Subject: Small parcel robot for the last hundred metres

We deliver parcels in town centres and need a small four-wheeled delivery robot with a lift-out module of three locked drawers. An operator drives it by radio from the van to the door. The recipient frees one drawer with a phone or a card (13.56 MHz; cards are 85.6 x 54 mm). We plan a pilot of ten robots a year. It is a mid-priced product: cost matters, but a failed delivery costs us more.

Two drawers each carry 3 kg, in parcels up to 400 x 300 x 50 mm. The third carries 9 kg, up to 400 x 300 x 130 mm. The robot must stand safely with any one loaded drawer open. The whole module is exchanged from above, by two people or by a lift with two hooks, so it may weigh at most 35 kg loaded. It must not lock in place the wrong way round.

The robot may be at most 1,150 mm long, 600 mm wide even with its wheels turned, and 700 mm high, and may weigh 40 kg empty. It should reach 5 km/h and run for two hours on a charge. It climbs 10 % ramps and, from rest on dry ground, a 20 mm kerb. It also rolls squarely off 50 mm steps, and turns round in a street 5 m wide without reversing.

It works outdoors in rain, among people. Anyone beside it must be able to stop it. Expect somebody to pull at a locked drawer or at the locked module with 300 N, and to lean on the roof above the drawers with 300 N. If the battery is flat, our staff must still get the parcels out and push the robot home.

The designer's answer:

**What the street asks**

1. *Mass and wheel loads.* I budget 30 kg empty. My tally of the pieces comes to about 34.5 kg, so I size with that: with 15 kg of parcels it is 49.5 kg, or 486 N, about 121 N a wheel. If tyre and frame give 15 mm as the robot falls off a 50 mm step, a wheel sees 121 x (50 + 15) x 2 / 15 = 1,050 N. That load sizes the running gear.

2. *Wheels.* A 20 mm kerb asks a 200 mm wheel for a thrust of 60/80 = 0.75 of its load. A 150 mm wheel needs 0.93, which is more grip than I want to count on. I take foam-filled 200 x 50 scooter tyres, which can't go flat.

**Where drawers, wheels and electronics go**

3. *Wheels outside the module.* The module is 550 mm long. With the wheels under it, motors and steering would fill the width between the wheels, and two arches of 220 mm would leave 110 mm of length for the battery, which needs 130 mm. So the axles stand 815 mm apart and a low beam between them holds battery and power units. The space over the wheels becomes two towers, for controller, cameras, lamps and module catches.

4. *Drawers to the side.* Toward the ends the towers stand in the way. Sideways, a 350 mm stroke leaves about 330 mm of tray clear of the roof's edge, enough to lift out a 300 mm parcel. The loaded deep drawer (11.4 kg) shifts 39 N m outward; with the other drawers empty, the robot's 43.5 kg on a 450 mm track hold it with 96 N m.

**Pushing and turning**

5. *Two driven rear wheels, steered front wheels.* Skid steering would have to drag every tyre sideways. With 931 mm between diagonal wheels, a turn on the spot takes 0.8 x 242 N x 815/931 = 169 N a side. One gearmotor peaks at 105 N, so that would take four.

6. *Drive.* Each 100 W motor with a 20:1 gear gives 4.8 N m, and 10.5 N m at peak. Both together push with 96 N and 210 N. The 10 % ramp takes 48 N plus rolling drag; the kerb takes 0.75 x 242 = 182 N. The jaw coupling carries 12.5 N m. The wheel overhangs its outer bearing by 24 mm, with 18 mm between bearings, so a step puts 1,050 x 42/18 = 2,450 N on that bearing; a 6201 stands about 3,100 N at rest.

7. *Steering.* The arms aim at the middle of the rear axle, so both front wheels roll about nearly one centre. If, straight ahead, one wheel takes the full 210 N at 45 mm from its kingpin, the drag link sees 115 N on the arm's 82 mm, and the servo 5.8 N m on its 50 mm lever. It is rated at 6; a servo saver gives way at 10.

**A frame that is weak beside its welds**

8. *Welded 20 x 20 mm tube in 6061.* Ten a year can be sawn, drilled and welded in a jig. Beside a weld it yields at about 110 MPa. The axles bolt to stubs. At the inner bolt hole, 67.5 mm from the wheel's axis, a step gives 1,050 x 67.5 / 696 mm³ = 102 MPa with a 3 mm wall. A 2 mm wall would see 129 MPa, so the stubs alone are 3 mm.

9. *No springs.* Rigid axles keep the beam low and simple. On uneven ground one wheel can go light.

**Keeping parcels in, and letting them out**

10. *Drawers.* Folded 5052 trays run on ball slides rated at 20 kg a pair. Each has a sprung bolt, drawn by a motor, that drops into a stainless tongue under the tray and stays locked without power. A sprung plunger pushes the freed drawer out.

11. *Module.* Two cones lead it onto the deck from about 11 mm aside. Both stand on the far side, so a reversed module perches about 23 mm high on that side and 12 mm at the catches, whose 10 mm bolts then miss their pockets. A deadbolt in each tower enters 9 mm into the cheek. A slot in each cheek, above the towers, is meant for hands or a lift's hook.

12. *Flat battery.* Keys in the case's back and in the tower tops draw every bolt. Levers behind the rear guard release the brakes.

13. *Roof.* A 1 mm sheet sheds rain and 15 mm square tubes carry the load: 300 x 518 / 4 / 332 mm³ = 117 MPa, about half of yield.

**Leads**

14. Power runs along the far side of the beam and signals along the near side, through printed guides. The motor leads pass 20 mm grommets with their plugs on. A spring-pin connector feeds the module, and a flat cable rolls in a loop beside each tray to its card reader. The two stop buttons lie in series with the contactor's coil and the brakes.

**Making ten a year, without moulds or dies**

- Frame: sawn and drilled tube, TIG welded, powder-coated. Rivet nuts give thread in thin walls.
- Plates, axle channel, cradle, case and trays: laser-cut and folded 5052; hems on trays, dividers and case floor.
- End shells, rims, wheel covers, lock carriers and guides: sintered PA12, which allows clips, laps and bosses in one piece.
- Towers: printed in tough resin, then painted.
- Drawer fronts and cheeks: routed ASA, hollowed from the back.
- Hubs, shafts, kingpins and spacers: turned. Knuckles: milled.
- Bought: gearmotors, servo, locks, slides, bearings, rod ends, tyres, battery, converters, cameras, range sensors and readers.

**Assembly and service**

1. Weld and coat the frame; screw on the side panels from inside, then the belly plate.
2. Build rear drive and front steering as units and bolt them to the stubs.
3. Fit power tray, battery, controller, heads and harness.
4. Close the end shells and towers from the sides, with the windows between.
5. Lower the deck; fit wheels and covers.
6. Build the module from its floor upward and lower it in.

With the module off, eight screws free the deck and open battery and fuse. Under its cover, one locknut frees a wheel.

**Check against the brief**

- Length 1,015 mm, about 1,030 mm at full lock, and height 599 mm: met. Width 518 mm straight and under 585 mm at full lock: met.
- Empty mass about 34.5 kg, loaded module about 28 kg: met by estimate, with 5.5 of the robot's 40 kg left for what the model lacks; to be weighed.
- Parcels: the trays are about 480 x 350 mm inside, and 59 and 145 mm deep: met.
- 5 km/h: 159 rpm gives 6 km/h, met. Two hours: 240 Wh at an average of 80 W gives three, met if that average holds.
- Ramp: met. Kerb: the thrust suffices, but it needs a grip of 0.75. To be tested; a wet kerb may need a run-up.
- 50 mm step, taken squarely: 102 of 110 MPa, and 61 mm of ground clearance; not shown, since with 13.5 mm of give instead of my guessed 15 the stubs yield. One wheel taking 1,050 N alone would load its stub with about 1,550 N and 150 MPa, so the operator must not take steps at an angle. As few landings are quite square, the stubs need a stronger section, worked out for fatigue too, and then tested.
- Turning: the outer front wheel sweeps a circle of about 4.1 m: met.
- Standing safely with one loaded drawer open: missed. It stands as long as nobody leans on it, but about (96 - 39) N m / 0.335 m = 170 N pressed down on the front of the open deep drawer would tip the robot. Feet on the drawers' side must come down before a drawer is freed, by hand if the battery is flat. At 0.29 m from the robot's middle they stay within its 600 mm and raise those 170 N to (43.5 x 9.81 x 0.29 - 39) / 0.27 = 314 N. How they fold, what moves them and how they hold back the locks has to be worked out, and then tested.
- 300 N on the locked module or a locked drawer: the bolts hold but the robot tips, so missed. On a locked drawer the plunger and the seal add about 18 N to the pull, and on a 10 % slope the full deep drawer adds 11 N. Bolts rated at 300 N would fall short of these 300 + 18 + 11 = 329 N, and would leave the module's catches no reserve, so all five are rated at 500 N. Loaded at most 13.5 mm out of its case, a 10 mm square bolt then bends at 500 x 13.5 / 167 mm³ = 40 MPa, so the locks keep their size. Screws in ASA and the cheek's pocket are to be tested. Pulled sideways, the robot tips first: empty, at about 76 N m / 0.59 m = 130 N at its top. Even 40 kg on the full 600 mm would hold only 392 x 0.3 = 118 N m against 300 x 0.59 = 177 N m, so the buyer must choose between a wider stance and a robot that can be pulled over.
- 300 N on the roof: met over the two bars. Between and behind them up to 200 mm of plain sheet may dent: a strip as wide would bend at 300 x 200 / 4 / 33 mm³ = 450 MPa, against a yield of about 190. The roof needs a 2 mm sheet, which brings that to about 113 MPa; to be tested.
- Rain: the body is drained, not sealed. Battery and converters are sealed units and the boards are lacquered; to be tested.
- Cards and phones: a 13.56 MHz reader lies behind each front; reading range to be tested.
- Stop: with a button in each tower, one is within reach from both sides and from either end, met. A single one in the rear tower would lie 0.85 m from the front, behind the module.
- People in its way: there is no bumper. An ultrasonic sensor in each tower's end wall, 340 mm up, measures the gap ahead, and the controller keeps to a speed from which the robot can stop in it. From 6 km/h, with 0.2 s to respond and the 3 m/s² that I expect of braked rear wheels on dry, level ground, that takes 1.67 x 0.2 + 1.67² / (2 x 3) = 0.8 m. The braking distance is to be measured, on wet ramps too, and so is what the sensors make of kerbs. Nearer than about 0.4 m ahead of the tyres the 60° beam misses a corner of the robot's path. It meets the ground only 340 / tan 30° = 589 mm from the sensor, so whatever lies there is missed nearer than about 0.5 m ahead of the tyres, and at that corner nearer than 0.7 m. So the operator must still watch, above all for small children and animals. That hazard stays open until each end has a bumper that stops the drives.
- Wrong way round: met.
- Exchange from above: open. The holds are 16 mm deep, enough for fingertips only, and each cheek hangs on six screws in ASA. Deeper grips must be drawn, then tried with hands and hooks.
- Flat battery: keys open the drawers, met, and levers free the brakes. The servo stays coupled to the front wheels, so steering the pushed robot by hand is to be tested; if its 300:1 gear won't yield, the linkage needs a release.
- Radio: a 2.4 GHz receiver with fail-safe sits in the front tower; its range, and that of the cameras' Wi-Fi, is to be tested over the hundred metres.
- Cost: not costed.

The model that follows still lacks the feet, the bumpers, the stronger stubs and the deeper grips. They hold up its release, and so does the buyer's choice on tipping: without them people can be hurt.

design.py (build123d, millimetres) builds the pieces and their assembly, and ends with product, the parts list, where each made piece names the folder of its shop programs. Its other words: bodies: what moves as one, the first standing still; joins: how the copies of a body hold; joints: a tree, each at 0 in the pose drawn; stops: copies that meet at the end of a range; loops: pins that close a linkage; followers: pushed along until they touch; rolls: how it runs on the floor; springs: their two ends; cables: drawn only; order: each copy with the way it comes from, and how far; show: about six seconds of the product at work; along: threaded on before the wire is fixed; carries: the load of its use; yearly: how many are made in a year; spec: the ratings, loads, sizes and flows of such a product; drives: what moves each axis; tools: tool points with their payload. Part 1 of 4:

FILE: design.py
"""Four-wheeled parcel robot with a lift-out module of three locked drawers.

x runs along the robot (it steers at -x and is driven at +x), the drawers open toward -y, the floor is z = 0.
"""

import math
from functools import cache

from build123d import *


# ---------------------------------------------------------------- running gear
WHEEL_D, TYRE_W, WHEELBASE = 200, 50, 815
TRACK = 450
AXLE_X, AXLE_Z = WHEELBASE / 2, WHEEL_D / 2
TYRE_R, TREAD_RIBS = 24.5, 72
BEAD_R, BEAD_HALF, BEAD_SQUEEZE = 47, 15, 1.5  # ETRTO 50-94
RIM_WALL, RIM_WEB, RIM_FLANGE_R = 3, 5, 54
HUB_D, HUB_FLANGE_D, HUB_FACE, WHEEL_BOLT_R = 40, 76, 10, 30
COVER_D, COVER_FACE, COVER_WALL, DOME_D, DOME_H = 125, 25, 2, 31, 9
SECTOR_ANGLE, SECTOR_R, SECTOR_DEPTH = 90, 56, 3
CLIP_ANGLES, CLIP_ARC, CLIP_T, CLIP_BARB, CLIP_Z = (60, 180, 300), 16, 1.3, 0.8, 10
BEARING_BORE, BEARING_D, BEARING_W, BEARING_SHOULDER = 12, 32, 10, 28  # 6201
BEARING_SEAT, BLOCK_SEAT, SHAFT_SEAT = 31.98, 32.02, 12.005  # front hub 32 N7, rear block 32 H7, drive shaft 12 k5: only the ring that turns is tight
FRONT_BEARINGS, REAR_BEARINGS = (-20, 0), (-47, -29)  # from the wheel's mid-plane
SHAFT_END, SLIP_D = 25, 11.98
KEY_W, KEY_FLOOR, KEYWAY_TOP = 4, 3.5, 7.8  # DIN 6885 A 4 x 4
HUB_KEY, COUPLING_KEY = (-4, 18), (-55.5, 10)  # middle, length
CRADLE_Y, MOTOR_FLANGE, MOTOR_PITCH, MOTOR_PILOT = 132, 56, 42, 40
MOUNT_HOLES, MOUNT_HOLE, MOUNT_HEAD = [(24.5, 9), (-24.5, -9)], (4.3, 9), 2.5  # the gearmotor's own two screws, countersunk
BRAKE_Z, BRAKE_REACH, BRAKE_SWING, BRAKE_WINDOW = -106, 40, 30, (90, 40)  # the brake's release lever, and the window that reaches both
COUPLING_END, COUPLING_L, COUPLING_HUB = -50, 35, 11.5
BLOCK_FLANGE, CLIP_GROOVE = (-44, -38), (-48.35, -47.1)

# ---------------------------------------------------------------- steering
KINGPIN_OFFSET, TRAIL, KINGPIN_D, BUSH_D = 45, 15, 10, 12
KINGPIN_X, KINGPIN_Y = -AXLE_X - TRAIL, TRACK / 2 - KINGPIN_OFFSET
KNUCKLE_HALF, KNUCKLE_Z, KNUCKLE_BACK, TONGUE_END, TONGUE_H = 13, (80.5, 135), 28, 66, 12
ARM_Z, ARM_T, ARM_SCREWS = 102, 8, (43, 57)
ARM_PIN_D, ARM_PIN_L, ARM_PINS = 4, 20, [(50, -8), (50, 8)]  # spring pins to ISO 8752
TIE_PIN, DRAG_PIN = (131.5, 28.5), (82, 18)  # behind and inboard of the kingpin; the arms aim at the rear axle's middle
SPACER_H, BALL_W, LINK_INSET, LINK_AF = 5, 12, 26, 13
LINK_Z = ARM_Z - SPACER_H - BALL_W / 2
SERVO_X, SERVO_Y, LEVER_L, HORN_R, SERVO_RANGE = -388, -10, 50, 13, 50
SERVO_EAR, SAVER_D, SAVER_H, POST_L = 3, 36, 15, 30
SERVO_HOLES = [(x, y) for x in (-8.5, 8.5) for y in (-23, 58)]
STEER_STOP = 32
AXLE_T, AXLE_BEND, AXLE_NOSE, AXLE_BOTTOM, AXLE_WEB_Y, AXLE_TAPER_Y = 4, 5, 452, 74, 185, 150
AXLE_START, CRADLE_END, CRADLE_BOTTOM = 330, 458, 62
STRUT_X, STRUT_Z = 370, 82
GUARD_T, GUARD_Y, GUARD_BOTTOM, GUARD_KNEE, GUARD_SCREW_X, GUARD_SCREW_Y = 1.5, 122, 66, 360, (310, 444), 70
GROMMET_X, GROMMET_Y, GROMMET_HOLE, GROMMET_BORE = 356, 38, 25, 20  # the motors' plugs pass

# ---------------------------------------------------------------- body
BODY_END, HEAD_END, TOWER_IN = 412, 418, 280
BODY_Y = 210  # half the width
BELLY_Z, DECK_Z, SEAM_Z, TOWER_TOP = 112, 237, 265, 500
CORNER_R, HEAD_R, HEAD_BLEND, HEAD_EDGE, SEAM_V, PANEL_GAP = 55, 55, 7, 2, 1, 0.6
ARCH_X, ARCH_R, ARCH_EDGE = 399, 110, 2.5
WALL, WELL_Y, AXLE_NOTCH, LAP_T, LAP_H, LAP_PLAY = 3, 140, (328, 143), 2, 6, 0.3
WINDOW_R, WINDOW_T, WINDOW_LAP, WINDOW_X = 45, 2, 4, 413.2
PANEL_HOLE, CONTROL_X, CONTROL_Z = 22.3, 320, (350, 300)  # IEC 60947-5-1 holes for switch and socket
STOP_AT, STOP_WELL, STOP_H = (340, 112), 60, 25  # each stop button stands flush in a drained well in its tower's top
RANGE_AT = (40, 340)  # the range sensors look out of the towers' end walls, under the windows
SEAM_SEAL, SEAM_GAP, WINDOW_SEAL, WINDOW_SQUEEZE = 2, 1.4, 1, 0.2
TOWER_L, HEAD_Z = BODY_END - TOWER_IN, TOWER_TOP - HEAD_R

# ---------------------------------------------------------------- frame and what it carries
TUBE, TUBE_WALL, PLATE_T, PLATE_BEND, DECK_T, BELLY_T = 20, 2, 2, 2, 1.5, 1
STUB_WALL, GUSSET, GUSSET_T, DECK_END = 3, (23, 70), 4, TOWER_IN - 3.5
FRAME_BOTTOM, SILL_Y, HOOP_Y, HOOP_TOP, STUB_END, FRONT_STUB_END = 117, 187, 115, 460, 378, 412
FRAME_TOP, FRAME_END, RAIL_TOP = DECK_Z - DECK_T, TOWER_IN + WALL, FRAME_BOTTOM + TUBE
LOW_Z, HIGH_Z, CROSS_X, HOOP_X = FRAME_BOTTOM + TUBE / 2, FRAME_TOP - TUBE / 2, FRAME_END - TUBE / 2, FRAME_END + TUBE / 2
SILL_NUTS_X, PANEL_SCREWS_X, BEARER_X, TRAY_SCREW_Y = (-205, -60, 60, 205), (-235, 0, 235), 80, 55
AXLE_BOLTS_X, WELL_SCREW_X, SHELL_SCREWS_Z, PLATE_SCREWS_Z, BRACKET_SCREW_Y = (340, 366), 320, (251, 310, 420), (275, 395), 35
FRONT_BOLTS_X = (AXLE_BOLTS_X[0], 400)
BATTERY, STRAP_W, STRAP_PAD, TRAY_Y, TRAY_LIP = (130, 180, 72), 20, 3, 95, 14
GUIDE_Y, GUIDE_Z, GUIDE_WINDOW, GUIDE_T = 135, 190.5, (54, 49), 4
FUSE_AT, CONTACTOR_AT, CONVERTERS_AT, DRIVERS_AT = (112, 46), (112, -46), [(160, 46), (160, -46)], [(222, -46), (222, 46)]
EAR_PITCH, DRIVER_SIZE, DRIVER_PITCH, STANDOFF_H, BOARD_T = 60, (44, 62), (36, 54), 8, 1.6
CONTROLLER_AT, CONTROLLER_SIZE, COMPUTER_AT, COMPUTER_PITCH, RECEIVER_AT = (38, 0), (124, 92), (-68, 4), (49, 58), (-68, -50)
LOCK_BOARD_AT, LOCK_BOARD_SIZE, BOARD_MARGIN, LAMP_SIZE = (-130, 120), (110, 72), 5, (64, 26)
BRACKET_HALF, BRACKET_NOSE, EYE_Z, LAMP_Y, CAMERA_PITCH = 77, 396, 438, 130, 20
DOCK_X, DOCK_Y, DOCK_PITCH, DOCK_NOSE = -60, -140, 40, (26, 12)
CONE_D, CONE_H, CONE_X, CONE_LAND, CONE_TIP, CONE_THREAD, CONE_DRILLED = 26, 28, 225, 8, 3, 14, 18

# ---------------------------------------------------------------- module
MODULE_X, CHEEK_T, CHEEK_TOP, CHEEK_EDGE, CHEEK_CORNER, FLOOR_Z, LEDGE = 275, 16, 593, 8, 10, 243, 4
FRONT_W, FRONT_T, FRONT_EDGE, FRONT_GAP, FRONT_BOTTOM, SHALLOW_H, DEEP_H = 504, 16, 1.5, 8, 247, 82, 170
NOTCH_W, NOTCH_H, NOTCH_R = 97, 20, 15
CASE_TOP, ROOF_FRONT = 599, -211
CASE_T, FLOOR_T, HEM_L, FLANGE_L, CASE_BACK, CASE_MOUTH = 1, 1.5, 12, 15, 208, -186.5
ROOF_BAR, ROOF_BAR_WALL, ROOF_TAPE, ROOF_SKIRT = 15, 1.5, 1, 26
HAND_HOLD, HAND_HOLD_Z = (110, 32), 532  # through each cheek, above the towers
GASKET, SIDE_SEAL = 10, 8  # hollow seals; the shut front squeezes the upper one to 7.5, and those on its ends to 6
SKIN_T, GRIP_T, RIB_W, CATCH_RIB_W, POCKET_R, FRONT_RIBS_X, PILOT_D = 2.5, 4, 12, 20, 6, (62, 150), 2.8
TRAY_D, TRAY_RISE, SHALLOW_TRAY, DEEP_TRAY = 360, 9, (60, 1), (146.5, 1.2)  # rise over the shelf; height, thickness
ANGLE_LEG, ANGLE_T, ANGLE_FOOT, CORNER_SCREW_X, CORNER_SCREW_IN = 24, 1.5, 5, 234, 7  # the trays' corner angles
SLIDE_L, SLIDE_H, SLIDE_T, SLIDE_WEB, SLIDE_Z, DRAWER_TRAVEL, OVERTRAVEL = 375, 35, 12.7, 1.2, 30, 350, 1.5
SLIDE_SCREWS_Y, TRAY_SCREWS_Y = (-130, 130), (-160, 100)
LOCK_L, LOCK_H, LOCK_FOOT, LOCK_PITCH, BOLT, BOLT_Z, BOLT_OUT, BOLT_STROKE = 54, 27, 2, 40, 10, 14, 14, 10
CATCH_OUT, CATCH_STROKE, RELEASE_X, RELEASE_D, RELEASE_Y = 18, 14, -18, 4, -30  # each bolt has a release pin out of one side
KEY_BARREL, KEY_FLATS, KEY_HEAD, KEY_DEPTH, KEY_Y, KEY_TURN, CAM_R, CAM_W = 16, 14, (20, 2), 20, -44, 90, 24, 10  # 16 mm cam locks
LOCK_Z, CARRIER_T, FOOT_X, FOOT_REACH, FOOT_T, WING_L, EJECTOR_X, EJECTOR_Z, EJECTOR_STROKE, SENSOR_X = 7, 8, 25, 28, 6, 105, 48, 32, 10, 78
STRIKER_T, STRIKER_W, STRIKER_RIVETS_X, STRIKER_RIVETS_Y = 2, 32, (-9, 9), (132, 156)
SPRING_WIRE, SPRING_D, SPRING_COILS, SPRING_FREE, SPRING_FITTED = 0.7, 9, 12, 48, 22
RIVET_HOLE, RIVET_RISE, RIVET_X, RIVET_Y, BACK_RIVET_Y, TOP_RIVET_DROP = 3.1, 9, 100, 90, 191, 20
FLOOR_RIVETS_Y, BACK_RIVETS_Z = (-135, 0, 135), (20, 150, 320)
CASE_X, FRONT_BACK = MODULE_X - CHEEK_T, FRONT_T - BODY_Y
CASE_IN = CASE_X - CASE_T
TRAY_X, TRAY_MID, SLIDE_START = CASE_IN - SLIDE_T, FRONT_BACK + TRAY_D / 2, FRONT_BACK + OVERTRAVEL + 0.5
FRONTS_Z = [FRONT_BOTTOM + DEEP_H + SHALLOW_H + 2 * FRONT_GAP, FRONT_BOTTOM + DEEP_H + FRONT_GAP, FRONT_BOTTOM]
DIVIDERS_Z = [z - FRONT_GAP / 2 - 2 * CASE_T for z in FRONTS_Z[:2]]
SHELVES_Z = [*[z + CASE_T for z in DIVIDERS_Z], FLOOR_Z]
TRAYS_Z = [z + TRAY_RISE for z in SHELVES_Z]
SHALLOW_DROP, DEEP_DROP = (TRAYS_Z[k] - FRONTS_Z[k] for k in (0, 2))  # how far a front reaches below its tray
LOCK_ROOM = CASE_BACK - FRONT_BACK - TRAY_D
CATCH_X, CATCH_Z = FRAME_END + 1, HOOP_TOP + PLATE_T + BOLT_Z
LOCK_KEY_X, CATCH_KEY_X = (RELEASE_X - stroke + (RELEASE_D + CAM_W) / 2 + 0.1 for stroke in (BOLT_STROKE, CATCH_STROKE))  # a quarter turn draws the bolt right in

# ---------------------------------------------------------------- drawing aids
BOTH = (-1, 1)
UP, DOWN, TO_REAR, TO_FRONT, TO_FAR, TO_NEAR = Rot(0, 0, 0), Rot(180, 0, 0), Rot(0, 90, 0), Rot(0, -90, 0), Rot(-90, 0, 0), Rot(90, 0, 0)
ENDS = (Rot(0, 0, 180), Rot(0, 0, 0))  # what is drawn for the rear serves the front when turned round
ON_BASE = (Align.CENTER, Align.CENTER, Align.MIN)
CUT = Mode.SUBTRACT


def polar(r, degrees):
    return r * math.cos(math.radians(degrees)), r * math.sin(math.radians(degrees))


def corners(dx, dy, at=(0, 0)):
    return [(at[0] + i * dx / 2, at[1] + j * dy / 2) for i in BOTH for j in BOTH]


def block(xs, ys, zs, mode=Mode.ADD):
    """A box between limits."""
    with Locations((min(xs), min(ys), min(zs))):
        Box(abs(xs[1] - xs[0]), abs(ys[1] - ys[0]), abs(zs[1] - zs[0]), align=Align.MIN, mode=mode)


def rod(d, z0, z1, at=((0, 0),), mode=Mode.ADD):
    """A cylinder along z at each place."""
    with Locations(*at), Locations((0, 0, (z0 + z1) / 2)):
        Cylinder(d / 2, abs(z1 - z0), mode=mode)


def holes(d, at, reach=8):
    """Holes through a wall, along the z of each place."""
    rod(d, -reach, reach, at, CUT)


def chamfered(points):
    """The corners of an outline; a third number breaks that corner by so much."""
    out = []
    for a, b, c in zip(points[-1:] + points, points, points[1:] + points[:1]):
        out += [tuple(b[i] + (n[i] - b[i]) * b[2] / math.dist(n[:2], b[:2]) for i in (0, 1)) for n in (a, c)] if len(b) > 2 else [b]
    return out


def outline(points):
    return Face(Wire.make_polygon(chamfered(points)))


def turned(profile, mode=Mode.ADD):
    """Revolves an outline of (r, z) about z."""
    revolve(Plane.XZ * outline(profile), Axis.Z, mode=mode)


def swept(profile, start, angle, mode=Mode.ADD):
    """Revolves an outline of (r, z) through an angle only."""
    revolve(Rot(0, 0, start) * (Plane.XZ * outline(profile)), Axis.Z, angle, mode=mode)


def outward(s):
    return TO_FAR if s > 0 else TO_NEAR


def barrel_section(play=0):
    """A cam lock's barrel with its two flats, or the hole for it."""
    with BuildSketch() as sketch:
        Circle((KEY_BARREL + play) / 2)
        Rectangle(2 * KEY_BARREL, KEY_FLATS + play, mode=Mode.INTERSECT)
    return sketch.sketch


def strip(points, t, r):
    """The section of a folded sheet, from the corners of its middle line, its thickness and its inside radius."""
    points, sides = [Vector(p) for p in points], []
    ways = [(b - a).normalized() for a, b in zip(points, points[1:])]
    left = lambda way: Vector(-way.Y, way.X)
    for off in (t / 2, -t / 2):
        here, edges = points[0] + left(ways[0]) * off, []
        for corner, a, b in zip(points[1:], ways, ways[1:]):
            run = (r + t / 2) * math.tan(math.acos(a.dot(b)) / 2)
            start, end = corner - a * run + left(a) * off, corner + b * run + left(b) * off
            if (start - here).length > 1e-6:
                edges.append(Edge.make_line(here, start))
            edges.append(Edge.make_tangent_arc(start, a, end))
            here = end
        sides.append([*edges, Edge.make_line(here, points[-1] + left(ways[-1]) * off)])
    caps = [Edge.make_line(p + left(w) * t / 2, p - left(w) * t / 2) for p, w in ((points[0], ways[0]), (points[-1], ways[-1]))]
    return Face(Wire([*sides[0], *caps, *sides[1]]))


def fold(plane, points, t, r, span):
    """Extrudes a folded section over span, along the axis that is square to its plane."""
    way = Vector(*(abs(v) for v in plane.z_dir))
    extrude(Pos(way * span[0]) * (plane * strip(points, t, r)), amount=span[1] - span[0], dir=way)


def pan(half, height, t):
    """The middle line of a U whose outside is 2 x half wide and stands on 0."""
    rise = math.copysign(t / 2, height)
    return [(t / 2 - half, height), (t / 2 - half, rise), (half - t / 2, rise), (half - t / 2, height)]


# ================================================================ frame: 20 x 20 x 2 tubes, TIG welded
# Each tube lies along x about its middle. A hole is (x, the face it enters, diameter, countersink).
TOP, UNDER, NEAR, FAR = (0, 0, 1), (0, 0, -1), (0, -1, 0), (0, 1, 0)
NUT_M5, NUT_M6, VENT, CLEAR_M4, PASS_M4_HEAD, PASS_M5_HEAD = (7, 8), (9, 10), (3, 0), (5, 0), (8.5, 0), (11, 0)
CROSS_L, UPRIGHT_L = 2 * SILL_Y - TUBE, HOOP_TOP - TUBE - RAIL_TOP
UPRIGHT_MID, STUB_MIDS = RAIL_TOP + UPRIGHT_L / 2, [(FRAME_END + end) / 2 for end in (FRONT_STUB_END, STUB_END)]
SILL = (2 * FRAME_END, [(x, TOP, *NUT_M5) for x in SILL_NUTS_X] + [(x, face, *size) for x in PANEL_SCREWS_X for face, size in ((NEAR, PASS_M4_HEAD), (FAR, CLEAR_M4))]
        + [(x, TOP, *PASS_M5_HEAD) for x in (-CONE_X, CONE_X)])
CROSS_MEMBER = (CROSS_L, [(0, UNDER, *VENT)])
BEARER = (CROSS_L, [(s * y, TOP, *NUT_M5) for y in (TRAY_SCREW_Y, GUIDE_Y) for s in BOTH])
POST = (HIGH_Z - LOW_Z - TUBE, [(0, TOP, *VENT)])
REAR_UPRIGHT = (UPRIGHT_L, [(z - UPRIGHT_MID, TOP, *NUT_M5) for z in SHELL_SCREWS_Z])
FRONT_UPRIGHT = (UPRIGHT_L, REAR_UPRIGHT[1] + [(z - UPRIGHT_MID, UNDER, *NUT_M5) for z in PLATE_SCREWS_Z])
# The front stubs reach over the wheels' axis; the rear ones end short of the gearmotors.
FRONT_STUB, STUB = ((2 * (mid - FRAME_END), [(x - mid, TOP, *NUT_M6) for x in bolts] + [(WELL_SCREW_X - mid, face, *NUT_M5) for face in (NEAR, FAR)], STUB_WALL)
                    for mid, bolts in zip(STUB_MIDS, (FRONT_BOLTS_X, AXLE_BOLTS_X)))
HOOP_BAR = (2 * HOOP_Y + TUBE, [(s * BRACKET_SCREW_Y, TOP, *NUT_M5) for s in BOTH])


def frame_tube(length, drilled, wall=TUBE_WALL):
    with BuildPart() as part:
        with BuildSketch(Plane.YZ):
            Rectangle(TUBE, TUBE)
            Rectangle(TUBE - 2 * wall, TUBE - 2 * wall, mode=CUT)
        extrude(amount=length / 2, both=True)
        for x, face, d, sink in drilled:
            with Locations(Plane(Vector(x, 0, 0) + Vector(face) * TUBE / 2, z_dir=face)):
                if sink:
                    CounterSinkHole(d / 2, sink / 2, TUBE / 2, 90)
                else:
                    Hole(d / 2, TUBE / 2)
    return part.part


@cache
def make_sill():
    return frame_tube(*SILL)


@cache
def make_cross_member():
    return frame_tube(*CROSS_MEMBER)


@cache
def make_bearer():
    return frame_tube(*BEARER)


@cache
def make_post():
    return frame_tube(*POST)


@cache
def make_rear_upright():
    return frame_tube(*REAR_UPRIGHT)


@cache
def make_front_upright():
    return frame_tube(*FRONT_UPRIGHT)


@cache
def make_front_stub():
    return frame_tube(*FRONT_STUB)


@cache
def make_stub():
    return frame_tube(*STUB)


@cache
def make_hoop_bar():
    return frame_tube(*HOOP_BAR)


@cache
def make_gusset():
    """Stands on a stub against its upright; the corner is cut away for their weld."""
    with BuildPart() as part:
        extrude(outline([(0, 0, 6), (GUSSET[0], 0), (GUSSET[0], 5), (5, GUSSET[1]), (0, GUSSET[1])]), amount=GUSSET_T, dir=(0, 0, 1))
    return part.part


# ================================================================ plates on the frame
PLATE_Y = BODY_Y - WALL - 0.5
SILL_HOLES = [(x, s * SILL_Y) for x in SILL_NUTS_X for s in BOTH]
CONE_HOLES = [(s * CONE_X, SILL_Y) for s in BOTH]
DOCK_EARS = [(s * DOCK_PITCH / 2, 0) for s in BOTH]
DOCK_HOLES = [(DOCK_X + x, DOCK_Y) for x, _ in DOCK_EARS]
TRAY_HOLES = [(x, s * TRAY_SCREW_Y) for x in (-BEARER_X, BEARER_X) for s in BOTH]
EAR_HOLES = [(x, y + s * EAR_PITCH / 2) for x, y in (FUSE_AT, CONTACTOR_AT, *CONVERTERS_AT) for s in BOTH]
DRIVER_HOLES = [p for at in DRIVERS_AT for p in corners(*DRIVER_PITCH, at)]
CLINCH_M4_HOLE, STANDOFF_HOLE = 5.4, 4.2


def board_holes(size, at=(0, 0)):
    return corners(size[0] - 2 * BOARD_MARGIN, size[1] - 2 * BOARD_MARGIN, at)


def dock_opening():
    """The window and the screw holes for one half of the module's connector."""
    with Locations((DOCK_X, DOCK_Y)):
        Box(DOCK_NOSE[0] + 1, DOCK_NOSE[1] + 1, 4 * PLATE_T, mode=CUT)
    holes(3.4, DOCK_HOLES, PLATE_T)


@cache
def make_belly_plate():
    """Closes the beam from below; its turned-up ends ward off spray between the stubs, and four holes drain it."""
    with BuildPart() as part:
        with BuildSketch():
            RectangleRounded(2 * FRAME_END, 2 * PLATE_Y, 2)
            RectangleRounded(2 * (AXLE_NOTCH[0] - 5), 2 * (WELL_Y - WALL - 1), 2)
        extrude(amount=BELLY_T)
        fold(Plane.XZ, pan(AXLE_NOTCH[0], TUBE, BELLY_T), BELLY_T, BELLY_T, (2 + TUBE / 2 - HOOP_Y, HOOP_Y - TUBE / 2 - 2))
        holes(5.5, SILL_HOLES + corners(2 * CROSS_X - 2 * TUBE, 2 * SILL_Y - 2 * TUBE))
        holes(CLINCH_M4_HOLE, [(GUARD_SCREW_X[0], s * GUARD_SCREW_Y) for s in BOTH])
    return part.part


@cache
def make_deck():
    """The cradle's floor, on which the module stands. It lifts out between the towers, and opens the beam to battery and fuse."""
    with BuildPart() as part:
        with BuildSketch():
            RectangleRounded(2 * DECK_END, 2 * PLATE_Y, 2)
        extrude(amount=DECK_T)
        holes(5.5, SILL_HOLES)
        holes(6, CONE_HOLES)
        dock_opening()
    return part.part


@cache
def make_equipment_tray():
    """Carries the battery and the power units."""
    with BuildPart() as part:
        fold(Plane.YZ, pan(TRAY_Y, TRAY_LIP, PLATE_T), PLATE_T, PLATE_BEND, (-BEARER_X - TUBE / 2, DRIVERS_AT[0][0] + 28))
        with BuildSketch():
            RectangleRounded(BATTERY[0] - 30, 2 * TRAY_SCREW_Y + 20, 10)
        extrude(amount=PLATE_T, mode=CUT)
        holes(5.5, TRAY_HOLES)
        holes(CLINCH_M4_HOLE, EAR_HOLES)
        holes(STANDOFF_HOLE, DRIVER_HOLES)
    return part.part


@cache
def make_battery_strap():
    wall, foot, t = (BATTERY[0] + PLATE_T + 1) / 2, BEARER_X + TUBE / 2, PLATE_T
    half = [(wall, BATTERY[2] + STRAP_PAD + t / 2), (wall, t / 2), (foot, t / 2)]
    with BuildPart() as part:
        fold(Plane.XZ, [(-x, z) for x, z in half[::-1]] + half, t, PLATE_BEND, (-STRAP_W / 2, STRAP_W / 2))
        holes(5.5, [(s * BEARER_X, 0) for s in BOTH])
    return part.part


@cache
def make_cable_guide():
    """Stands on a bearer; the harness passes its window, and is tied to it."""
    with BuildPart() as part:
        with BuildSketch(Plane.YZ.offset(-TUBE / 2)):
            Rectangle(24, GUIDE_Z - RAIL_TOP, align=(Align.CENTER, Align.MIN))
            with Locations((0, GUIDE_Z - RAIL_TOP)):
                RectangleRounded(GUIDE_WINDOW[0] + 2 * GUIDE_T, GUIDE_WINDOW[1] + 2 * GUIDE_T, 2 * GUIDE_T)
                RectangleRounded(*GUIDE_WINDOW, GUIDE_T, mode=CUT)
        extrude(amount=GUIDE_T)
        Box(TUBE, 24, GUIDE_T, align=ON_BASE)
        holes(5.5, [(0, 0)], GUIDE_T)
    return part.part


TOWER_PLATE_HOLES = corners(2 * HOOP_Y, PLATE_SCREWS_Z[1] - PLATE_SCREWS_Z[0])


@cache
def make_tower_plate():
    """Carries controller, computer and receiver in the front tower."""
    with BuildPart() as part:
        with BuildSketch():
            RectangleRounded(2 * HOOP_Y + TUBE, PLATE_SCREWS_Z[1] - PLATE_SCREWS_Z[0] + TUBE, 5)
            with Locations(CONTROLLER_AT):
                RectangleRounded(CONTROLLER_SIZE[0] - 28, CONTROLLER_SIZE[1] - 8, 10, mode=CUT)
        extrude(amount=PLATE_T)
        holes(5.5, TOWER_PLATE_HOLES)
        holes(STANDOFF_HOLE, board_holes(CONTROLLER_SIZE, CONTROLLER_AT) + corners(*COMPUTER_PITCH, COMPUTER_AT))
    return part.part


BRACKET_FACE = Pos(BRACKET_NOSE - HOOP_X, 0, EYE_Z - HOOP_TOP) * TO_REAR * Rot(0, 0, 90)  # x across the head, y up, z outward
LAMP_HOLES = [(s * (LAMP_SIZE[0] / 2 - BOARD_MARGIN), 0) for s in BOTH]
CAMERA_HOLES = [(s * CAMERA_PITCH / 2, 0) for s in BOTH]
LOCK_HOLES = [(-LOCK_L / 2, s * LOCK_PITCH / 2) for s in BOTH]
CATCH_ON_BRACKET = Pos(CATCH_X - HOOP_X, 0, PLATE_T) * Rot(0, 0, 180)


@cache
def make_head_bracket():
    """A shelf on the hoop for the module's catch, with a face for the camera and two lamps."""
    face, half, bar = BRACKET_NOSE - HOOP_X - PLATE_T / 2, BRACKET_HALF, LAMP_SIZE[1] + 4
    with BuildPart() as part:
        fold(Plane.XZ, [(1 - TUBE / 2, PLATE_T / 2), (face, PLATE_T / 2), (face, EYE_Z - HOOP_TOP)], PLATE_T, PLATE_BEND, (-half, half))
        with BuildSketch(Plane(BRACKET_FACE)):
            RectangleRounded(2 * LAMP_Y + LAMP_SIZE[0] + 4, bar, 3)
        extrude(amount=-PLATE_T)
        holes(5.5, [(0, s * BRACKET_SCREW_Y) for s in BOTH])
        holes(CLINCH_M4_HOLE, [CATCH_ON_BRACKET * Pos(p) for p in LOCK_HOLES])
        holes(STANDOFF_HOLE, [BRACKET_FACE * Pos(s * LAMP_Y + x, y) for s in BOTH for x, y in LAMP_HOLES])
        holes(3.4, [BRACKET_FACE * Pos(p) for p in CAMERA_HOLES])
    return part.part


CONE = [(2.5, 0, 0.5), (CONE_D / 2, 0, 0.3), (CONE_D / 2, CONE_LAND), (CONE_TIP / 2, CONE_H), (0, CONE_H), (0, CONE_DRILLED + 1.3), (2.1, CONE_DRILLED), (2.1, CONE_THREAD), (2.5, CONE_THREAD)]


@cache
def make_cone():
    """Leads the module onto the deck from 11 aside. Both stand behind the trays, so a module that is turned round perches on them and can't be bolted."""
    with BuildPart() as part:
        turned(CONE)
    return part.part


# ================================================================ shells: each half is drawn for the far side of the rear end
# x = 0 is the face toward the module, y = 0 the robot's mid-plane. Each shell is parted there to fit the printer
def plan(inset, start=0):
    """Half of a tower's outline from above."""
    with BuildSketch() as sketch:
        with Locations((start, 0)):
            Rectangle(TOWER_L - inset - start, BODY_Y - inset, align=Align.MIN)
        fillet(sketch.vertices().group_by(Axis.X)[-1].sort_by(Axis.Y)[-1], CORNER_R - inset)
    return sketch.sketch


def racetrack(r, x):
    """Half of the head's outline, or of one inside it, on the plane at x."""
    with BuildSketch(Plane.YZ.offset(x)) as sketch:
        with Locations((0, HEAD_Z - SEAM_Z)):
            SlotOverall(2 * (BODY_Y - HEAD_R + r), 2 * r)
        split(bisect_by=Plane.YZ)
    return sketch.sketch


def arch(r, y):
    """A wheel arch from the side, open toward the end of the body, on the plane at y."""
    with BuildSketch(Plane.XZ.offset(-y)) as sketch:
        with Locations((ARCH_X - TOWER_IN + r, 0)):
            SlotCenterToCenter(2 * r, 2 * r)
    return sketch.sketch


def tongue(heights):
    """Laps inside the end wall of the other half."""
    inside = TOWER_L - WALL
    block((inside - LAP_PLAY - LAP_T, inside + 1), (0, LAP_H), heights)
    block((inside - LAP_PLAY - LAP_T, inside - LAP_PLAY), (-LAP_H, 0), heights)


PANE = WINDOW_X - TOWER_IN
GROOVE_PLAY = WINDOW_SEAL - WINDOW_SQUEEZE
ROOF_END, SEAM_SEAL_Z = PANE - GROOVE_PLAY - LAP_T, TOWER_TOP - SEAM_Z - WALL - SEAM_GAP
TOWER_KEY = Pos(CATCH_X - CATCH_KEY_X - TOWER_IN, -KEY_Y, TOWER_TOP - SEAM_Z - KEY_HEAD[1])
STOP_SEAT = Pos(STOP_AT[0] - TOWER_IN, STOP_AT[1], TOWER_TOP - SEAM_Z - STOP_H)
RANGE_SEAT = Pos(TOWER_L, RANGE_AT[0], RANGE_AT[1] - SEAM_Z) * TO_REAR


def tower_half(near=False, controls=False):
    shoulder, nose, top = HEAD_Z - SEAM_Z, HEAD_END - TOWER_IN, TOWER_TOP - SEAM_Z
    chin = shoulder - HEAD_R
    with BuildPart() as part:
        extrude(plan(0), amount=shoulder)
        extrude(racetrack(HEAD_R, 0), amount=nose + 2 * HEAD_BLEND, dir=(1, 0, 0))
        crease = part.edges().filter_by(GeomType.ELLIPSE) + part.edges().filter_by(lambda e: (e.center() - (TOWER_L, (BODY_Y - CORNER_R) / 2, chin)).length < 1)
        fillet(crease, HEAD_BLEND)
        split(bisect_by=Plane.YZ.offset(nose), keep=Keep.BOTTOM)
        fillet(part.faces().sort_by(Axis.X)[-1].edges().filter_by(lambda e: e.center().Y > 1), HEAD_EDGE)
        fillet(part.faces().sort_by(Axis.X)[0].edges().filter_by(lambda e: e.center().Y > 1 and e.center().Z > 1), HEAD_EDGE)
        chamfer(part.faces().sort_by(Axis.Z)[0].edges().filter_by(lambda e: e.center().Y > 1 and e.center().X > 1), SEAM_V)
        extrude(plan(WALL, WALL), amount=shoulder, mode=CUT)
        extrude(racetrack(HEAD_R - WALL, WALL), amount=ROOF_END - WALL, dir=(1, 0, 0), mode=CUT)
        # the window and its groove
        extrude(racetrack(WINDOW_R, TOWER_L - WALL), amount=nose, dir=(1, 0, 0), mode=CUT)
        extrude(racetrack(WINDOW_R + WINDOW_LAP + GROOVE_PLAY, PANE - GROOVE_PLAY), amount=WINDOW_T + 2 * GROOVE_PLAY, dir=(1, 0, 0), mode=CUT)
        # screws into the hoop, and the catch's way out
        holes(5.5, [Pos(0, HOOP_Y, z - SEAM_Z) * TO_REAR for z in SHELL_SCREWS_Z[1:]])
        with Locations((0, 0, CATCH_Z - SEAM_Z)):
            Box(4 * WALL, BOLT + 3, BOLT + 3, mode=CUT)
        if controls:
            holes(PANEL_HOLE, [Pos(CONTROL_X - TOWER_IN, BODY_Y, z - SEAM_Z) * TO_FAR for z in CONTROL_Z])
        if near:
            # a ledge under the roof's seam carries its seal
            tongue((2 * LAP_H, chin - LAP_H))
            block((WALL, ROOF_END), (0, LAP_H), (SEAM_SEAL_Z - LAP_T, top - 1))
            block((WALL + LAP_PLAY, ROOF_END - LAP_PLAY), (-LAP_H, 0), (SEAM_SEAL_Z - LAP_T, SEAM_SEAL_Z))
            mirror(about=Plane.XZ, mode=Mode.REPLACE)
        else:
            # the stop button's well with its drain, and the range sensor's hole
            drain = STOP_SEAT * Pos(0, 0, 2) * TO_FRONT
            rod(STOP_WELL + 2 * WALL, -WALL, STOP_H - 1, [STOP_SEAT])
            rod(9, STOP_WELL / 2, STOP_AT[0] - TOWER_IN - 1, [drain])
            rod(STOP_WELL, 0, STOP_H, [STOP_SEAT], CUT)
            rod(5, STOP_WELL / 2 - 4, STOP_AT[0] - TOWER_IN, [drain], CUT)
            holes(PANEL_HOLE, [STOP_SEAT, RANGE_SEAT])
            # the catch's key lock lies flush
            rod(KEY_HEAD[0] + 10, -WALL, 1, [TOWER_KEY])
            rod(KEY_HEAD[0] + 2, 0, KEY_HEAD[1], [TOWER_KEY], CUT)
            extrude(TOWER_KEY * barrel_section(0.4), amount=-2 * WALL, mode=CUT)
    return part.part


@cache
def make_plain_tower_half():
    return tower_half()


@cache
def make_lapped_tower_half():
    return tower_half(near=True)


@cache
def make_switch_tower_half():
    return tower_half(controls=True)


def end_shell_half(near=False):
    top, notch_x, notch_z = SEAM_Z - BELLY_Z, AXLE_NOTCH[0] - TOWER_IN, AXLE_NOTCH[1] - BELLY_Z
    screw = Pos(WELL_SCREW_X - TOWER_IN, WELL_Y, LOW_Z - BELLY_Z) * TO_FAR
    with BuildPart() as room:
        extrude(plan(WALL), amount=top)
        extrude(arch(ARCH_R + WALL, WELL_Y - WALL), amount=BODY_Y, dir=(0, 1, 0), mode=CUT)
        block((0, WALL), (0, BODY_Y), (FRAME_TOP + 0.5 - BELLY_Z, top), CUT)
    with BuildPart() as lip:
        extrude(Pos(0, 0, top - LAP_H) * plan(WALL - 1, 2 * WALL), amount=LAP_H - 1)
        extrude(Pos(0, 0, top - 1) * plan(WALL + LAP_PLAY, 2 * WALL), amount=LAP_H + 1)
        extrude(plan(WALL + LAP_PLAY + LAP_T), amount=top + LAP_H, mode=CUT)
    with BuildPart() as part:
        extrude(plan(0), amount=top)
        chamfer(part.faces().sort_by(Axis.Z)[-1].edges().filter_by(lambda e: e.center().Y > 1 and e.center().X > 1), SEAM_V)
        extrude(arch(ARCH_R, WELL_Y), amount=BODY_Y, dir=(0, 1, 0), mode=CUT)
        fillet(part.edges(Select.LAST).filter_by(lambda e: e.center().Y > WELL_Y + 1 and e.center().Z > 1 and (e.geom_type != GeomType.LINE or e.center().Y < BODY_Y - CORNER_R)), ARCH_EDGE)
        add(room.part, mode=CUT)
        add(lip.part)
        # room for the axle, and two screws into the frame
        block((notch_x, TOWER_L), (0, WELL_Y + 1), (0, notch_z), CUT)
        rod(14, HOOP_Y + TUBE / 2 - WELL_Y, -1, [screw])
        holes(5.5, [screw], TUBE)
        holes(5.5, [Pos(0, HOOP_Y, SHELL_SCREWS_Z[0] - BELLY_Z) * TO_REAR])
        if near:
            tongue((notch_z + LAP_H, top - 2 * LAP_H))
            mirror(about=Plane.XZ, mode=Mode.REPLACE)
    return part.part


@cache
def make_plain_end_shell():
    return end_shell_half()


@cache
def make_lapped_end_shell():
    return end_shell_half(near=True)


@cache
def make_side_panel():
    with BuildPart() as part:
        with BuildSketch():
            Rectangle(2 * (TOWER_IN - PANEL_GAP), DECK_Z - BELLY_Z)
        extrude(amount=WALL)
    return part.part


def pane_outline(grown=0):
    with BuildSketch() as sketch:
        SlotOverall(2 * (BODY_Y - HEAD_R + WINDOW_R + WINDOW_LAP + grown), 2 * (WINDOW_R + WINDOW_LAP + grown))
    return sketch.sketch


@cache
def make_head_window():
    with BuildPart() as part:
        extrude(pane_outline(), amount=WINDOW_T)
    return part.part


@cache
def make_window_seal():
    """A channel round the window's edge, drawn free; the groove squeezes it by a fifth."""
    with BuildPart() as part:
        extrude(Pos(0, 0, -WINDOW_SEAL) * pane_outline(WINDOW_SEAL), amount=WINDOW_T + 2 * WINDOW_SEAL)
        extrude(pane_outline(), amount=WINDOW_T, mode=CUT)
        extrude(pane_outline(0.5 - WINDOW_LAP), amount=2 * WINDOW_T, both=True, mode=CUT)
    return part.part


@cache
def make_seam_seal():
    """Drawn free; the other half's roof squeezes it by a third."""
    with BuildPart() as part:
        block((WALL, ROOF_END), (0, LAP_H), (0, SEAM_SEAL))
    return part.part


# ================================================================ wheels: z points outboard from the wheel's mid-plane
WHEEL_BOLTS = [polar(WHEEL_BOLT_R, 45 + 90 * k) for k in range(4)]
HUB_FLANGE = (-RIM_WEB - 8, -RIM_WEB)
HUB_OUTSIDE = [(HUB_FLANGE_D / 2, HUB_FLANGE[0], 0.5), (HUB_FLANGE_D / 2, HUB_FLANGE[1], 0.5), (HUB_D / 2, HUB_FLANGE[1]), (HUB_D / 2, HUB_FACE, 1)]
SEAL_SEAT_D, SEAL_SEAT_END = 34, -17
FRONT_HUB = [(BEARING_SEAT / 2, FRONT_BEARINGS[0], 0.5), (HUB_D / 2, FRONT_BEARINGS[0], 1), (HUB_D / 2, HUB_FLANGE[0]), *HUB_OUTSIDE, (BEARING_SEAT / 2, HUB_FACE, 0.5),
             (BEARING_SEAT / 2, FRONT_BEARINGS[1]), (BEARING_SHOULDER / 2, FRONT_BEARINGS[1]), (BEARING_SHOULDER / 2, FRONT_BEARINGS[0] + BEARING_W), (BEARING_SEAT / 2, FRONT_BEARINGS[0] + BEARING_W)]
REAR_HUB = [(BEARING_BORE / 2, SEAL_SEAT_END, 0.5), (SEAL_SEAT_D / 2, SEAL_SEAT_END, 0.8), (SEAL_SEAT_D / 2, HUB_FLANGE[0]), *HUB_OUTSIDE, (BEARING_BORE / 2, HUB_FACE, 0.5)]
BEARING_SPACER, DRIVE_SPACER = ([(6.1, 0), (8.5, 0, 0.3), (8.5, b - a - BEARING_W, 0.3), (6.1, b - a - BEARING_W)] for a, b in (FRONT_BEARINGS, REAR_BEARINGS))


def threaded_end(seat_d, shoulder, d, tip):
    """From a seat to the tip of its thread, with a relief at the shoulder."""
    way, relief = math.copysign(1, tip - shoulder), d / 2 - 1.1
    return [(seat_d / 2, shoulder, 0.4), (relief, shoulder), (relief, shoulder + 2.5 * way), (d / 2, shoulder + 2.5 * way), (d / 2, tip, 1), (0, tip)]


@cache
def make_tyre():
    """Foam-filled 200 x 50, with five grooves round the crown and fine ribs on the shoulders. Its bead is drawn free: narrower in the bore and wider across than the rim."""
    r = TYRE_R
    middle = WHEEL_D / 2 - r
    with BuildSketch(Plane.XZ) as sipe:
        with Locations((middle, 0)):
            SlotOverall(TYRE_W + 2, 2 * r + 2, rotation=90)
            SlotOverall(TYRE_W - 2, 2 * r - 2, rotation=90, mode=CUT)
        with Locations((middle + 12, 0)):
            Rectangle(10, 2 * TYRE_W, mode=Mode.INTERSECT)
    sipes = [Solid.revolve(face, 170 / TREAD_RIBS, Axis.Z) for face in sipe.sketch.faces()]
    with BuildPart() as part:
        with BuildSketch(Plane.XZ):
            with Locations((middle, 0)):
                SlotOverall(TYRE_W, 2 * r, rotation=90)
            with Locations((BEAD_R - BEAD_SQUEEZE, 0)):
                Rectangle(r, 2 * (BEAD_HALF + BEAD_SQUEEZE), align=(Align.MIN, Align.CENTER))
            with Locations((WHEEL_D / 2, 0), *[(middle + x, s * (TYRE_W / 2 - r + z)) for x, z in (polar(r, 14), polar(r, 33)) for s in BOTH]):
                Circle(0.9, mode=CUT)
        revolve(axis=Axis.Z)
        with PolarLocations(0, TREAD_RIBS, 1):
            add(sipes, mode=CUT)
    return part.part


@cache
def make_rim_half():
    """Two of them, back to back, pinch the tyre's bead."""
    well, lip = BEAD_R - RIM_WALL, BEAD_HALF + RIM_WALL
    with BuildPart() as part:
        turned([(HUB_D / 2 + 0.15, 0, 0.5), (BEAD_R, 0, 0.5), (BEAD_R, BEAD_HALF), (RIM_FLANGE_R, BEAD_HALF), (RIM_FLANGE_R, lip), (well, lip, 0.8), (well, RIM_WEB), (HUB_D / 2 + 0.15, RIM_WEB, 0.5)])
        holes(6.6, WHEEL_BOLTS)
        holes(4.5, [polar(well - 3, a) for a in CLIP_ANGLES])  # a pick reaches the cover's clips through these
        with Locations((0, 0, CLIP_Z - 2)), Locations(*[Rot(0, 0, a) * Pos(BEAD_R, 0) for a in CLIP_ANGLES]):
            Box(4 * RIM_WALL, 16, 4.6, mode=CUT)
    return part.part


@cache
def make_rim_plate():
    """Spreads the wheel screws' force over the nylon."""
    with BuildPart() as part:
        with BuildSketch():
            Circle(HUB_FLANGE_D / 2 - 1.5)
            Circle(HUB_D / 2 + 0.25, mode=CUT)
        extrude(amount=PLATE_T)
        holes(6.6, WHEEL_BOLTS)
    return part.part


def sector(inset, z):
    with BuildSketch(Plane.XY.offset(z)) as sketch:
        tip = inset / math.sin(math.radians(SECTOR_ANGLE / 2))
        Polygon((tip, 0), *[(tip + x, y) for x, y in (polar(2 * SECTOR_R, s * SECTOR_ANGLE / 2) for s in BOTH)], align=None)
        Circle(SECTOR_R - inset, mode=Mode.INTERSECT)
        Circle(DOME_D / 2 + 2 + inset, mode=CUT)
        fillet(sketch.vertices(), 3.5 - inset)
    return sketch.sketch


@cache
def make_wheel_cover():
    """A disc with a domed centre and one sunk sector; three clips draw its inner ring onto the rim, and its edge stands clear of the tyre."""
    r, back, seat, well = COVER_D / 2, COVER_FACE - COVER_WALL, BEAD_HALF + RIM_WALL, BEAD_R - RIM_WALL - 0.2
    barb = well + 0.2 + CLIP_BARB
    ball = lambda base, high: (base * base + high * high) / (2 * high)
    clip = [(well - CLIP_T, back), (well - CLIP_T, CLIP_Z - 3.5), (well, CLIP_Z - 3.5), (barb, CLIP_Z - 0.6), (barb, CLIP_Z), (well, CLIP_Z), (well, back)]
    with BuildPart() as part:
        with BuildSketch(Plane.XZ) as section:
            with BuildLine():
                Polyline((DOME_D / 2, COVER_FACE), (r, COVER_FACE), (r, back - 1), (r - COVER_WALL, back - 1), (r - COVER_WALL, back),
                         (BEAD_R + 4, back), (BEAD_R + 4, seat), (BEAD_R + 2, seat), (BEAD_R + 2, back), (DOME_D / 2 - 1, back))
                RadiusArc((DOME_D / 2 - 1, back), (0, back + DOME_H), -ball(DOME_D / 2 - 1, DOME_H))
                Line((0, back + DOME_H), (0, COVER_FACE + DOME_H))
                RadiusArc((0, COVER_FACE + DOME_H), (DOME_D / 2, COVER_FACE), ball(DOME_D / 2, DOME_H))
            make_face()
            fillet(section.vertices().group_by(Axis.X)[-1].sort_by(Axis.Y)[-1], COVER_WALL)
        revolve(axis=Axis.Z)
        extrude(sector(-1.5, back), amount=SECTOR_DEPTH, dir=(0, 0, -1))
        loft([sector(0, COVER_FACE), sector(2.5, COVER_FACE - SECTOR_DEPTH)], ruled=True, mode=CUT)
        for angle in CLIP_ANGLES:
            swept(clip, angle - CLIP_ARC / 2, CLIP_ARC)
    return part.part


@cache
def make_front_hub():
    with BuildPart() as part:
        turned(FRONT_HUB)
        rod(6, *HUB_FLANGE, WHEEL_BOLTS, CUT)
    return part.part

@cache
def make_rear_hub():
    with BuildPart() as part:
        turned(REAR_HUB)
        rod(6, *HUB_FLANGE, WHEEL_BOLTS, CUT)
        block((0, KEYWAY_TOP), (-KEY_W / 2, KEY_W / 2), (SEAL_SEAT_END, HUB_FACE), CUT)
    return part.part


@cache
def make_bearing_spacer():
    with BuildPart() as part:
        turned(BEARING_SPACER)
    return part.part


@cache
def make_drive_spacer():
    """Lies between the inner rings, so that no pressing force passes the balls."""
    with BuildPart() as part:
        turned(DRIVE_SPACER)
    return part.part


# ================================================================ rear drive
BLOCK_NOSE, MOTOR_FACE = REAR_BEARINGS[1] + BEARING_W, CRADLE_Y - TRACK / 2
MOTOR_HOLES = corners(MOTOR_PITCH, MOTOR_PITCH)
MOUNT_SINKS = [Pos(0, s * (CRADLE_Y + AXLE_T), AXLE_Z - RAIL_TOP) * outward(s) * Pos(p) for s in BOTH for p in MOUNT_HOLES]
SHAFT_START, TUBE_L = COUPLING_END - COUPLING_HUB, BLOCK_FLANGE[0] - MOTOR_FACE - AXLE_T
DRIVE_SHAFT = [(0, SHAFT_START), (SLIP_D / 2, SHAFT_START, 0.5), (SLIP_D / 2, CLIP_GROOVE[0]), (5, CLIP_GROOVE[0]), (5, CLIP_GROOVE[1]), (SHAFT_SEAT / 2, CLIP_GROOVE[1]),
               (SHAFT_SEAT / 2, BLOCK_NOSE), (8.5, BLOCK_NOSE), (8.5, SEAL_SEAT_END), (SLIP_D / 2, SEAL_SEAT_END), *threaded_end(SLIP_D, HUB_FACE - 1.5, 10, SHAFT_END)]
BEARING_BLOCK = [(BLOCK_SEAT / 2, REAR_BEARINGS[0], 0.5), (19.97, REAR_BEARINGS[0], 0.5), (19.97, BLOCK_FLANGE[0]), (37, BLOCK_FLANGE[0], 0.5), (37, BLOCK_FLANGE[1], 0.5), (23, BLOCK_FLANGE[1]),
                 (23, BLOCK_NOSE, 0.5), (BLOCK_SEAT / 2, BLOCK_NOSE, 0.5), (BLOCK_SEAT / 2, REAR_BEARINGS[1]), (BEARING_SHOULDER / 2, REAR_BEARINGS[1]),
                 (BEARING_SHOULDER / 2, REAR_BEARINGS[0] + BEARING_W), (BLOCK_SEAT / 2, REAR_BEARINGS[0] + BEARING_W)]
COUPLING_TUBE = [(MOTOR_PILOT / 2, 0, 0.5), (24, 0, 0.3), (24, TUBE_L, 0.3), (MOTOR_PILOT / 2, TUBE_L, 0.5)]


def key_outline(middle, length):
    with BuildSketch(Plane.YZ.offset(KEY_FLOOR)) as sketch:
        with Locations((0, middle)):
            SlotOverall(length, KEY_W, rotation=90)
    return sketch.sketch


@cache
def make_drive_shaft():
    with BuildPart() as part:
        turned(DRIVE_SHAFT)
        for key in (HUB_KEY, COUPLING_KEY):
            extrude(key_outline(*key), amount=KEY_W, dir=(1, 0, 0), mode=CUT)
    return part.part


@cache
def make_bearing_block():
    with BuildPart() as part:
        turned(BEARING_BLOCK)
        rod(5.5, *BLOCK_FLANGE, MOTOR_HOLES, CUT)
    return part.part


@cache
def make_coupling_tube():
    """Bonded on the bearing block's spigot. It encloses the coupling, and centres the block on the gearmotor's pilot."""
    with BuildPart() as part:
        turned(COUPLING_TUBE)
    return part.part


@cache
def make_drive_cradle():
    """Straddles the rear stubs; each ear carries one drive, and stiffens the plate past both of its screws. The origin lies over the axle, on the stubs."""
    axle, front, rear = AXLE_Z - RAIL_TOP, AXLE_START - AXLE_X, CRADLE_END - AXLE_X
    ears = [Pos(0, s * CRADLE_Y, axle) * TO_FAR for s in BOTH]
    with BuildPart() as part:
        fold(Plane.YZ, [(y, z + AXLE_T) for y, z in pan(CRADLE_Y + AXLE_T, CRADLE_BOTTOM - RAIL_TOP - AXLE_T, AXLE_T)], AXLE_T, AXLE_BEND, (front, rear))
        fillet(part.edges().filter_by(Axis.Y).group_by(Axis.Z)[0], 20)
        holes(6.6, [(x - AXLE_X, s * HOOP_Y) for x in AXLE_BOLTS_X for s in BOTH])
        holes(4.5, [(GUARD_SCREW_X[1] - AXLE_X, s * GUARD_SCREW_Y) for s in BOTH])
        holes(GROMMET_HOLE, [(GROMMET_X - AXLE_X, s * GROMMET_Y) for s in BOTH])
        holes(MOTOR_PILOT + 0.4, ears)
        holes(5.5, [ear * Pos(p) for ear in ears for p in MOTOR_HOLES])
        with Locations(*MOUNT_SINKS):
            CounterSinkHole(MOUNT_HOLE[0] / 2, MOUNT_HOLE[1] / 2, 2 * AXLE_T, 90)
        holes(8.5, [Pos(STRUT_X - AXLE_X, s * CRADLE_Y, STRUT_Z - RAIL_TOP) * TO_FAR for s in BOTH])
    return part.part


@cache
def make_motor_guard():
    """A pan under the gearmotors, from the belly plate to the cradle's rear edge; the origin is the cradle's."""
    t, rear, belly = GUARD_T, CRADLE_END - 1 - GUARD_T / 2, FRAME_BOTTOM - BELLY_T - GUARD_T / 2
    line = [(GUARD_SCREW_X[1] - 8, RAIL_TOP - t / 2), (rear, RAIL_TOP - t / 2), (rear, GUARD_BOTTOM + t / 2), (GUARD_KNEE, GUARD_BOTTOM + t / 2), (AXLE_NOTCH[0], belly), (GUARD_SCREW_X[0] - 8, belly)]
    with BuildPart() as part:
        fold(Plane.XZ, [(x - AXLE_X, z - RAIL_TOP) for x, z in line], t, t, (-GUARD_Y, GUARD_Y))
        holes(CLINCH_M4_HOLE, [(GUARD_SCREW_X[1] - AXLE_X, s * GUARD_SCREW_Y) for s in BOTH])
        holes(4.5, [(GUARD_SCREW_X[0] - AXLE_X, s * GUARD_SCREW_Y, belly - RAIL_TOP) for s in BOTH])
        holes(6, [(0, s * GUARD_SCREW_Y, GUARD_BOTTOM - RAIL_TOP) for s in BOTH])  # drains
        with BuildSketch(Plane.YZ.offset(rear - AXLE_X)), Locations((0, AXLE_Z - RAIL_TOP)):
            RectangleRounded(*BRAKE_WINDOW, 8)
        extrude(amount=t, both=True, mode=CUT)
        with BuildSketch():  # the levers pass here as the guard is lifted in
            RectangleRounded(2 * BRAKE_REACH + 4, BRAKE_WINDOW[0], 4)
        extrude(amount=-t, mode=CUT)
    return part.part


# ================================================================ steering
STOP_HEAD = Vector(20, -KNUCKLE_HALF - 4.25).rotate(Axis.Z, -STEER_STOP)  # where an M5 head meets the far knuckle's inner face
STOP_HOLES = [(STOP_HEAD.X, s * (KINGPIN_Y + STOP_HEAD.Y)) for s in BOTH]
AXLE_DEPTH, STUB_FACE = RAIL_TOP + AXLE_T - AXLE_BOTTOM, KNUCKLE_HALF - KINGPIN_OFFSET
# The kingpin's nut clamps only the lower flange, against a shoulder and a washer; the knuckle keeps 0.5 of play however tight it is.
KINGPIN_HEAD, KINGPIN_AF, KINGPIN_SHOULDER, KINGPIN_FOOT_HOLE = 5, 13, AXLE_T + 1 - AXLE_DEPTH, 8.1
KINGPIN = [(0, KINGPIN_HEAD), (8, KINGPIN_HEAD, 0.5), (8, 0), (KINGPIN_D / 2 - 0.02, 0), (KINGPIN_D / 2 - 0.02, KINGPIN_SHOULDER, 0.2), (4, KINGPIN_SHOULDER), (4, 1 - AXLE_DEPTH),
           *threaded_end(8, 1 - AXLE_DEPTH, 8, -13 - AXLE_DEPTH)[1:]]
STUB_AXLE = [*threaded_end(SLIP_D, STUB_FACE - 2 * KNUCKLE_HALF + 1.5, 10, STUB_FACE - 2 * KNUCKLE_HALF - 15)[::-1], (SLIP_D / 2, STUB_FACE), (9, STUB_FACE), (9, FRONT_BEARINGS[0]),
             (SLIP_D / 2, FRONT_BEARINGS[0]), *threaded_end(SLIP_D, HUB_FACE - 1.5, 10, SHAFT_END)]
LINK_SPACER = [(4.1, 0), (8, 0), (8, SPACER_H - 2.5), (5.3, SPACER_H), (4.1, SPACER_H)]
TIE_ENDS = [Vector(KINGPIN_X + TIE_PIN[0], s * (KINGPIN_Y - TIE_PIN[1]), LINK_Z) for s in BOTH]
DRAG_ENDS = [Vector(KINGPIN_X + DRAG_PIN[0], DRAG_PIN[1] - KINGPIN_Y, LINK_Z), Vector(SERVO_X + LEVER_L, SERVO_Y, LINK_Z)]
TIE_L, DRAG_L = (round((b - a).length) - 2 * LINK_INSET for a, b in (TIE_ENDS, DRAG_ENDS))
LINK_THREAD, LINK_DRILLED, LINK_CORE = 20, 25, 6.8
HORN_HOLES = [polar(HORN_R, 45 + 90 * k) for k in range(4)]


def axle_flange(reach, z):
    """A flange of the front axle, with an ear for each kingpin."""
    start = -AXLE_NOSE - KINGPIN_X + AXLE_T + AXLE_BEND + 1
    half = [(start, AXLE_WEB_Y), (-4, KINGPIN_Y + 14), (14, KINGPIN_Y + 14), *reach]
    with BuildSketch(Plane.XY.offset(z)) as sketch:
        Polygon(*[(x, -y) for x, y in half], *half[::-1], align=None)
        fillet(sketch.vertices().filter_by(lambda v: abs(v.Y) > KINGPIN_Y), 11)
    return sketch.sketch


@cache
def make_front_axle():
    """A channel, open to the rear, that holds both kingpins and the servo; a tab of its lower flange steadies the servo's lever. The origin lies between the kingpins, on the stubs."""
    web, top, bottom, end = -AXLE_NOSE - KINGPIN_X + AXLE_T / 2, AXLE_T / 2, AXLE_BOTTOM - RAIL_TOP + AXLE_T / 2, -AXLE_START - KINGPIN_X
    servo = Pos(SERVO_X - KINGPIN_X, SERVO_Y)
    with BuildPart() as part:
        fold(Plane.XZ, [(0, top), (web, top), (web, bottom), (0, bottom)], AXLE_T, AXLE_BEND, (-AXLE_WEB_Y, AXLE_WEB_Y))
        extrude(axle_flange([(45, HOOP_Y + 14), (end, HOOP_Y + 14)], 0), amount=AXLE_T, dir=(0, 0, 1))
        extrude(axle_flange([(18, AXLE_TAPER_Y)], AXLE_BOTTOM - RAIL_TOP), amount=AXLE_T, dir=(0, 0, 1))
        with BuildSketch(Plane.XY.offset(AXLE_BOTTOM - RAIL_TOP)):
            SlotCenterPoint((servo.position.X / 2, SERVO_Y), (servo.position.X, SERVO_Y), 2 * BUSH_D)
        extrude(amount=AXLE_T)
        holes(BUSH_D, [servo * Pos(0, 0, bottom)])
        holes(KINGPIN_D, [(0, s * KINGPIN_Y) for s in BOTH])
        holes(KINGPIN_FOOT_HOLE, [(0, s * KINGPIN_Y, bottom) for s in BOTH])
        holes(6.6, [(-x - KINGPIN_X, s * HOOP_Y) for x in FRONT_BOLTS_X for s in BOTH])
        holes(5.5, [(*p, bottom) for p in STOP_HOLES])
        holes(4.5, [servo * Pos(p) for p in SERVO_HOLES])
        with Locations(servo * Pos(0, 17.5)):
            Box(31, 66, 4 * AXLE_T, mode=CUT)
    return part.part


KNUCKLE_TOP, KNUCKLE_BOTTOM, TONGUE_TOP = KNUCKLE_Z[1] - AXLE_Z, KNUCKLE_Z[0] - AXLE_Z, ARM_Z - AXLE_Z
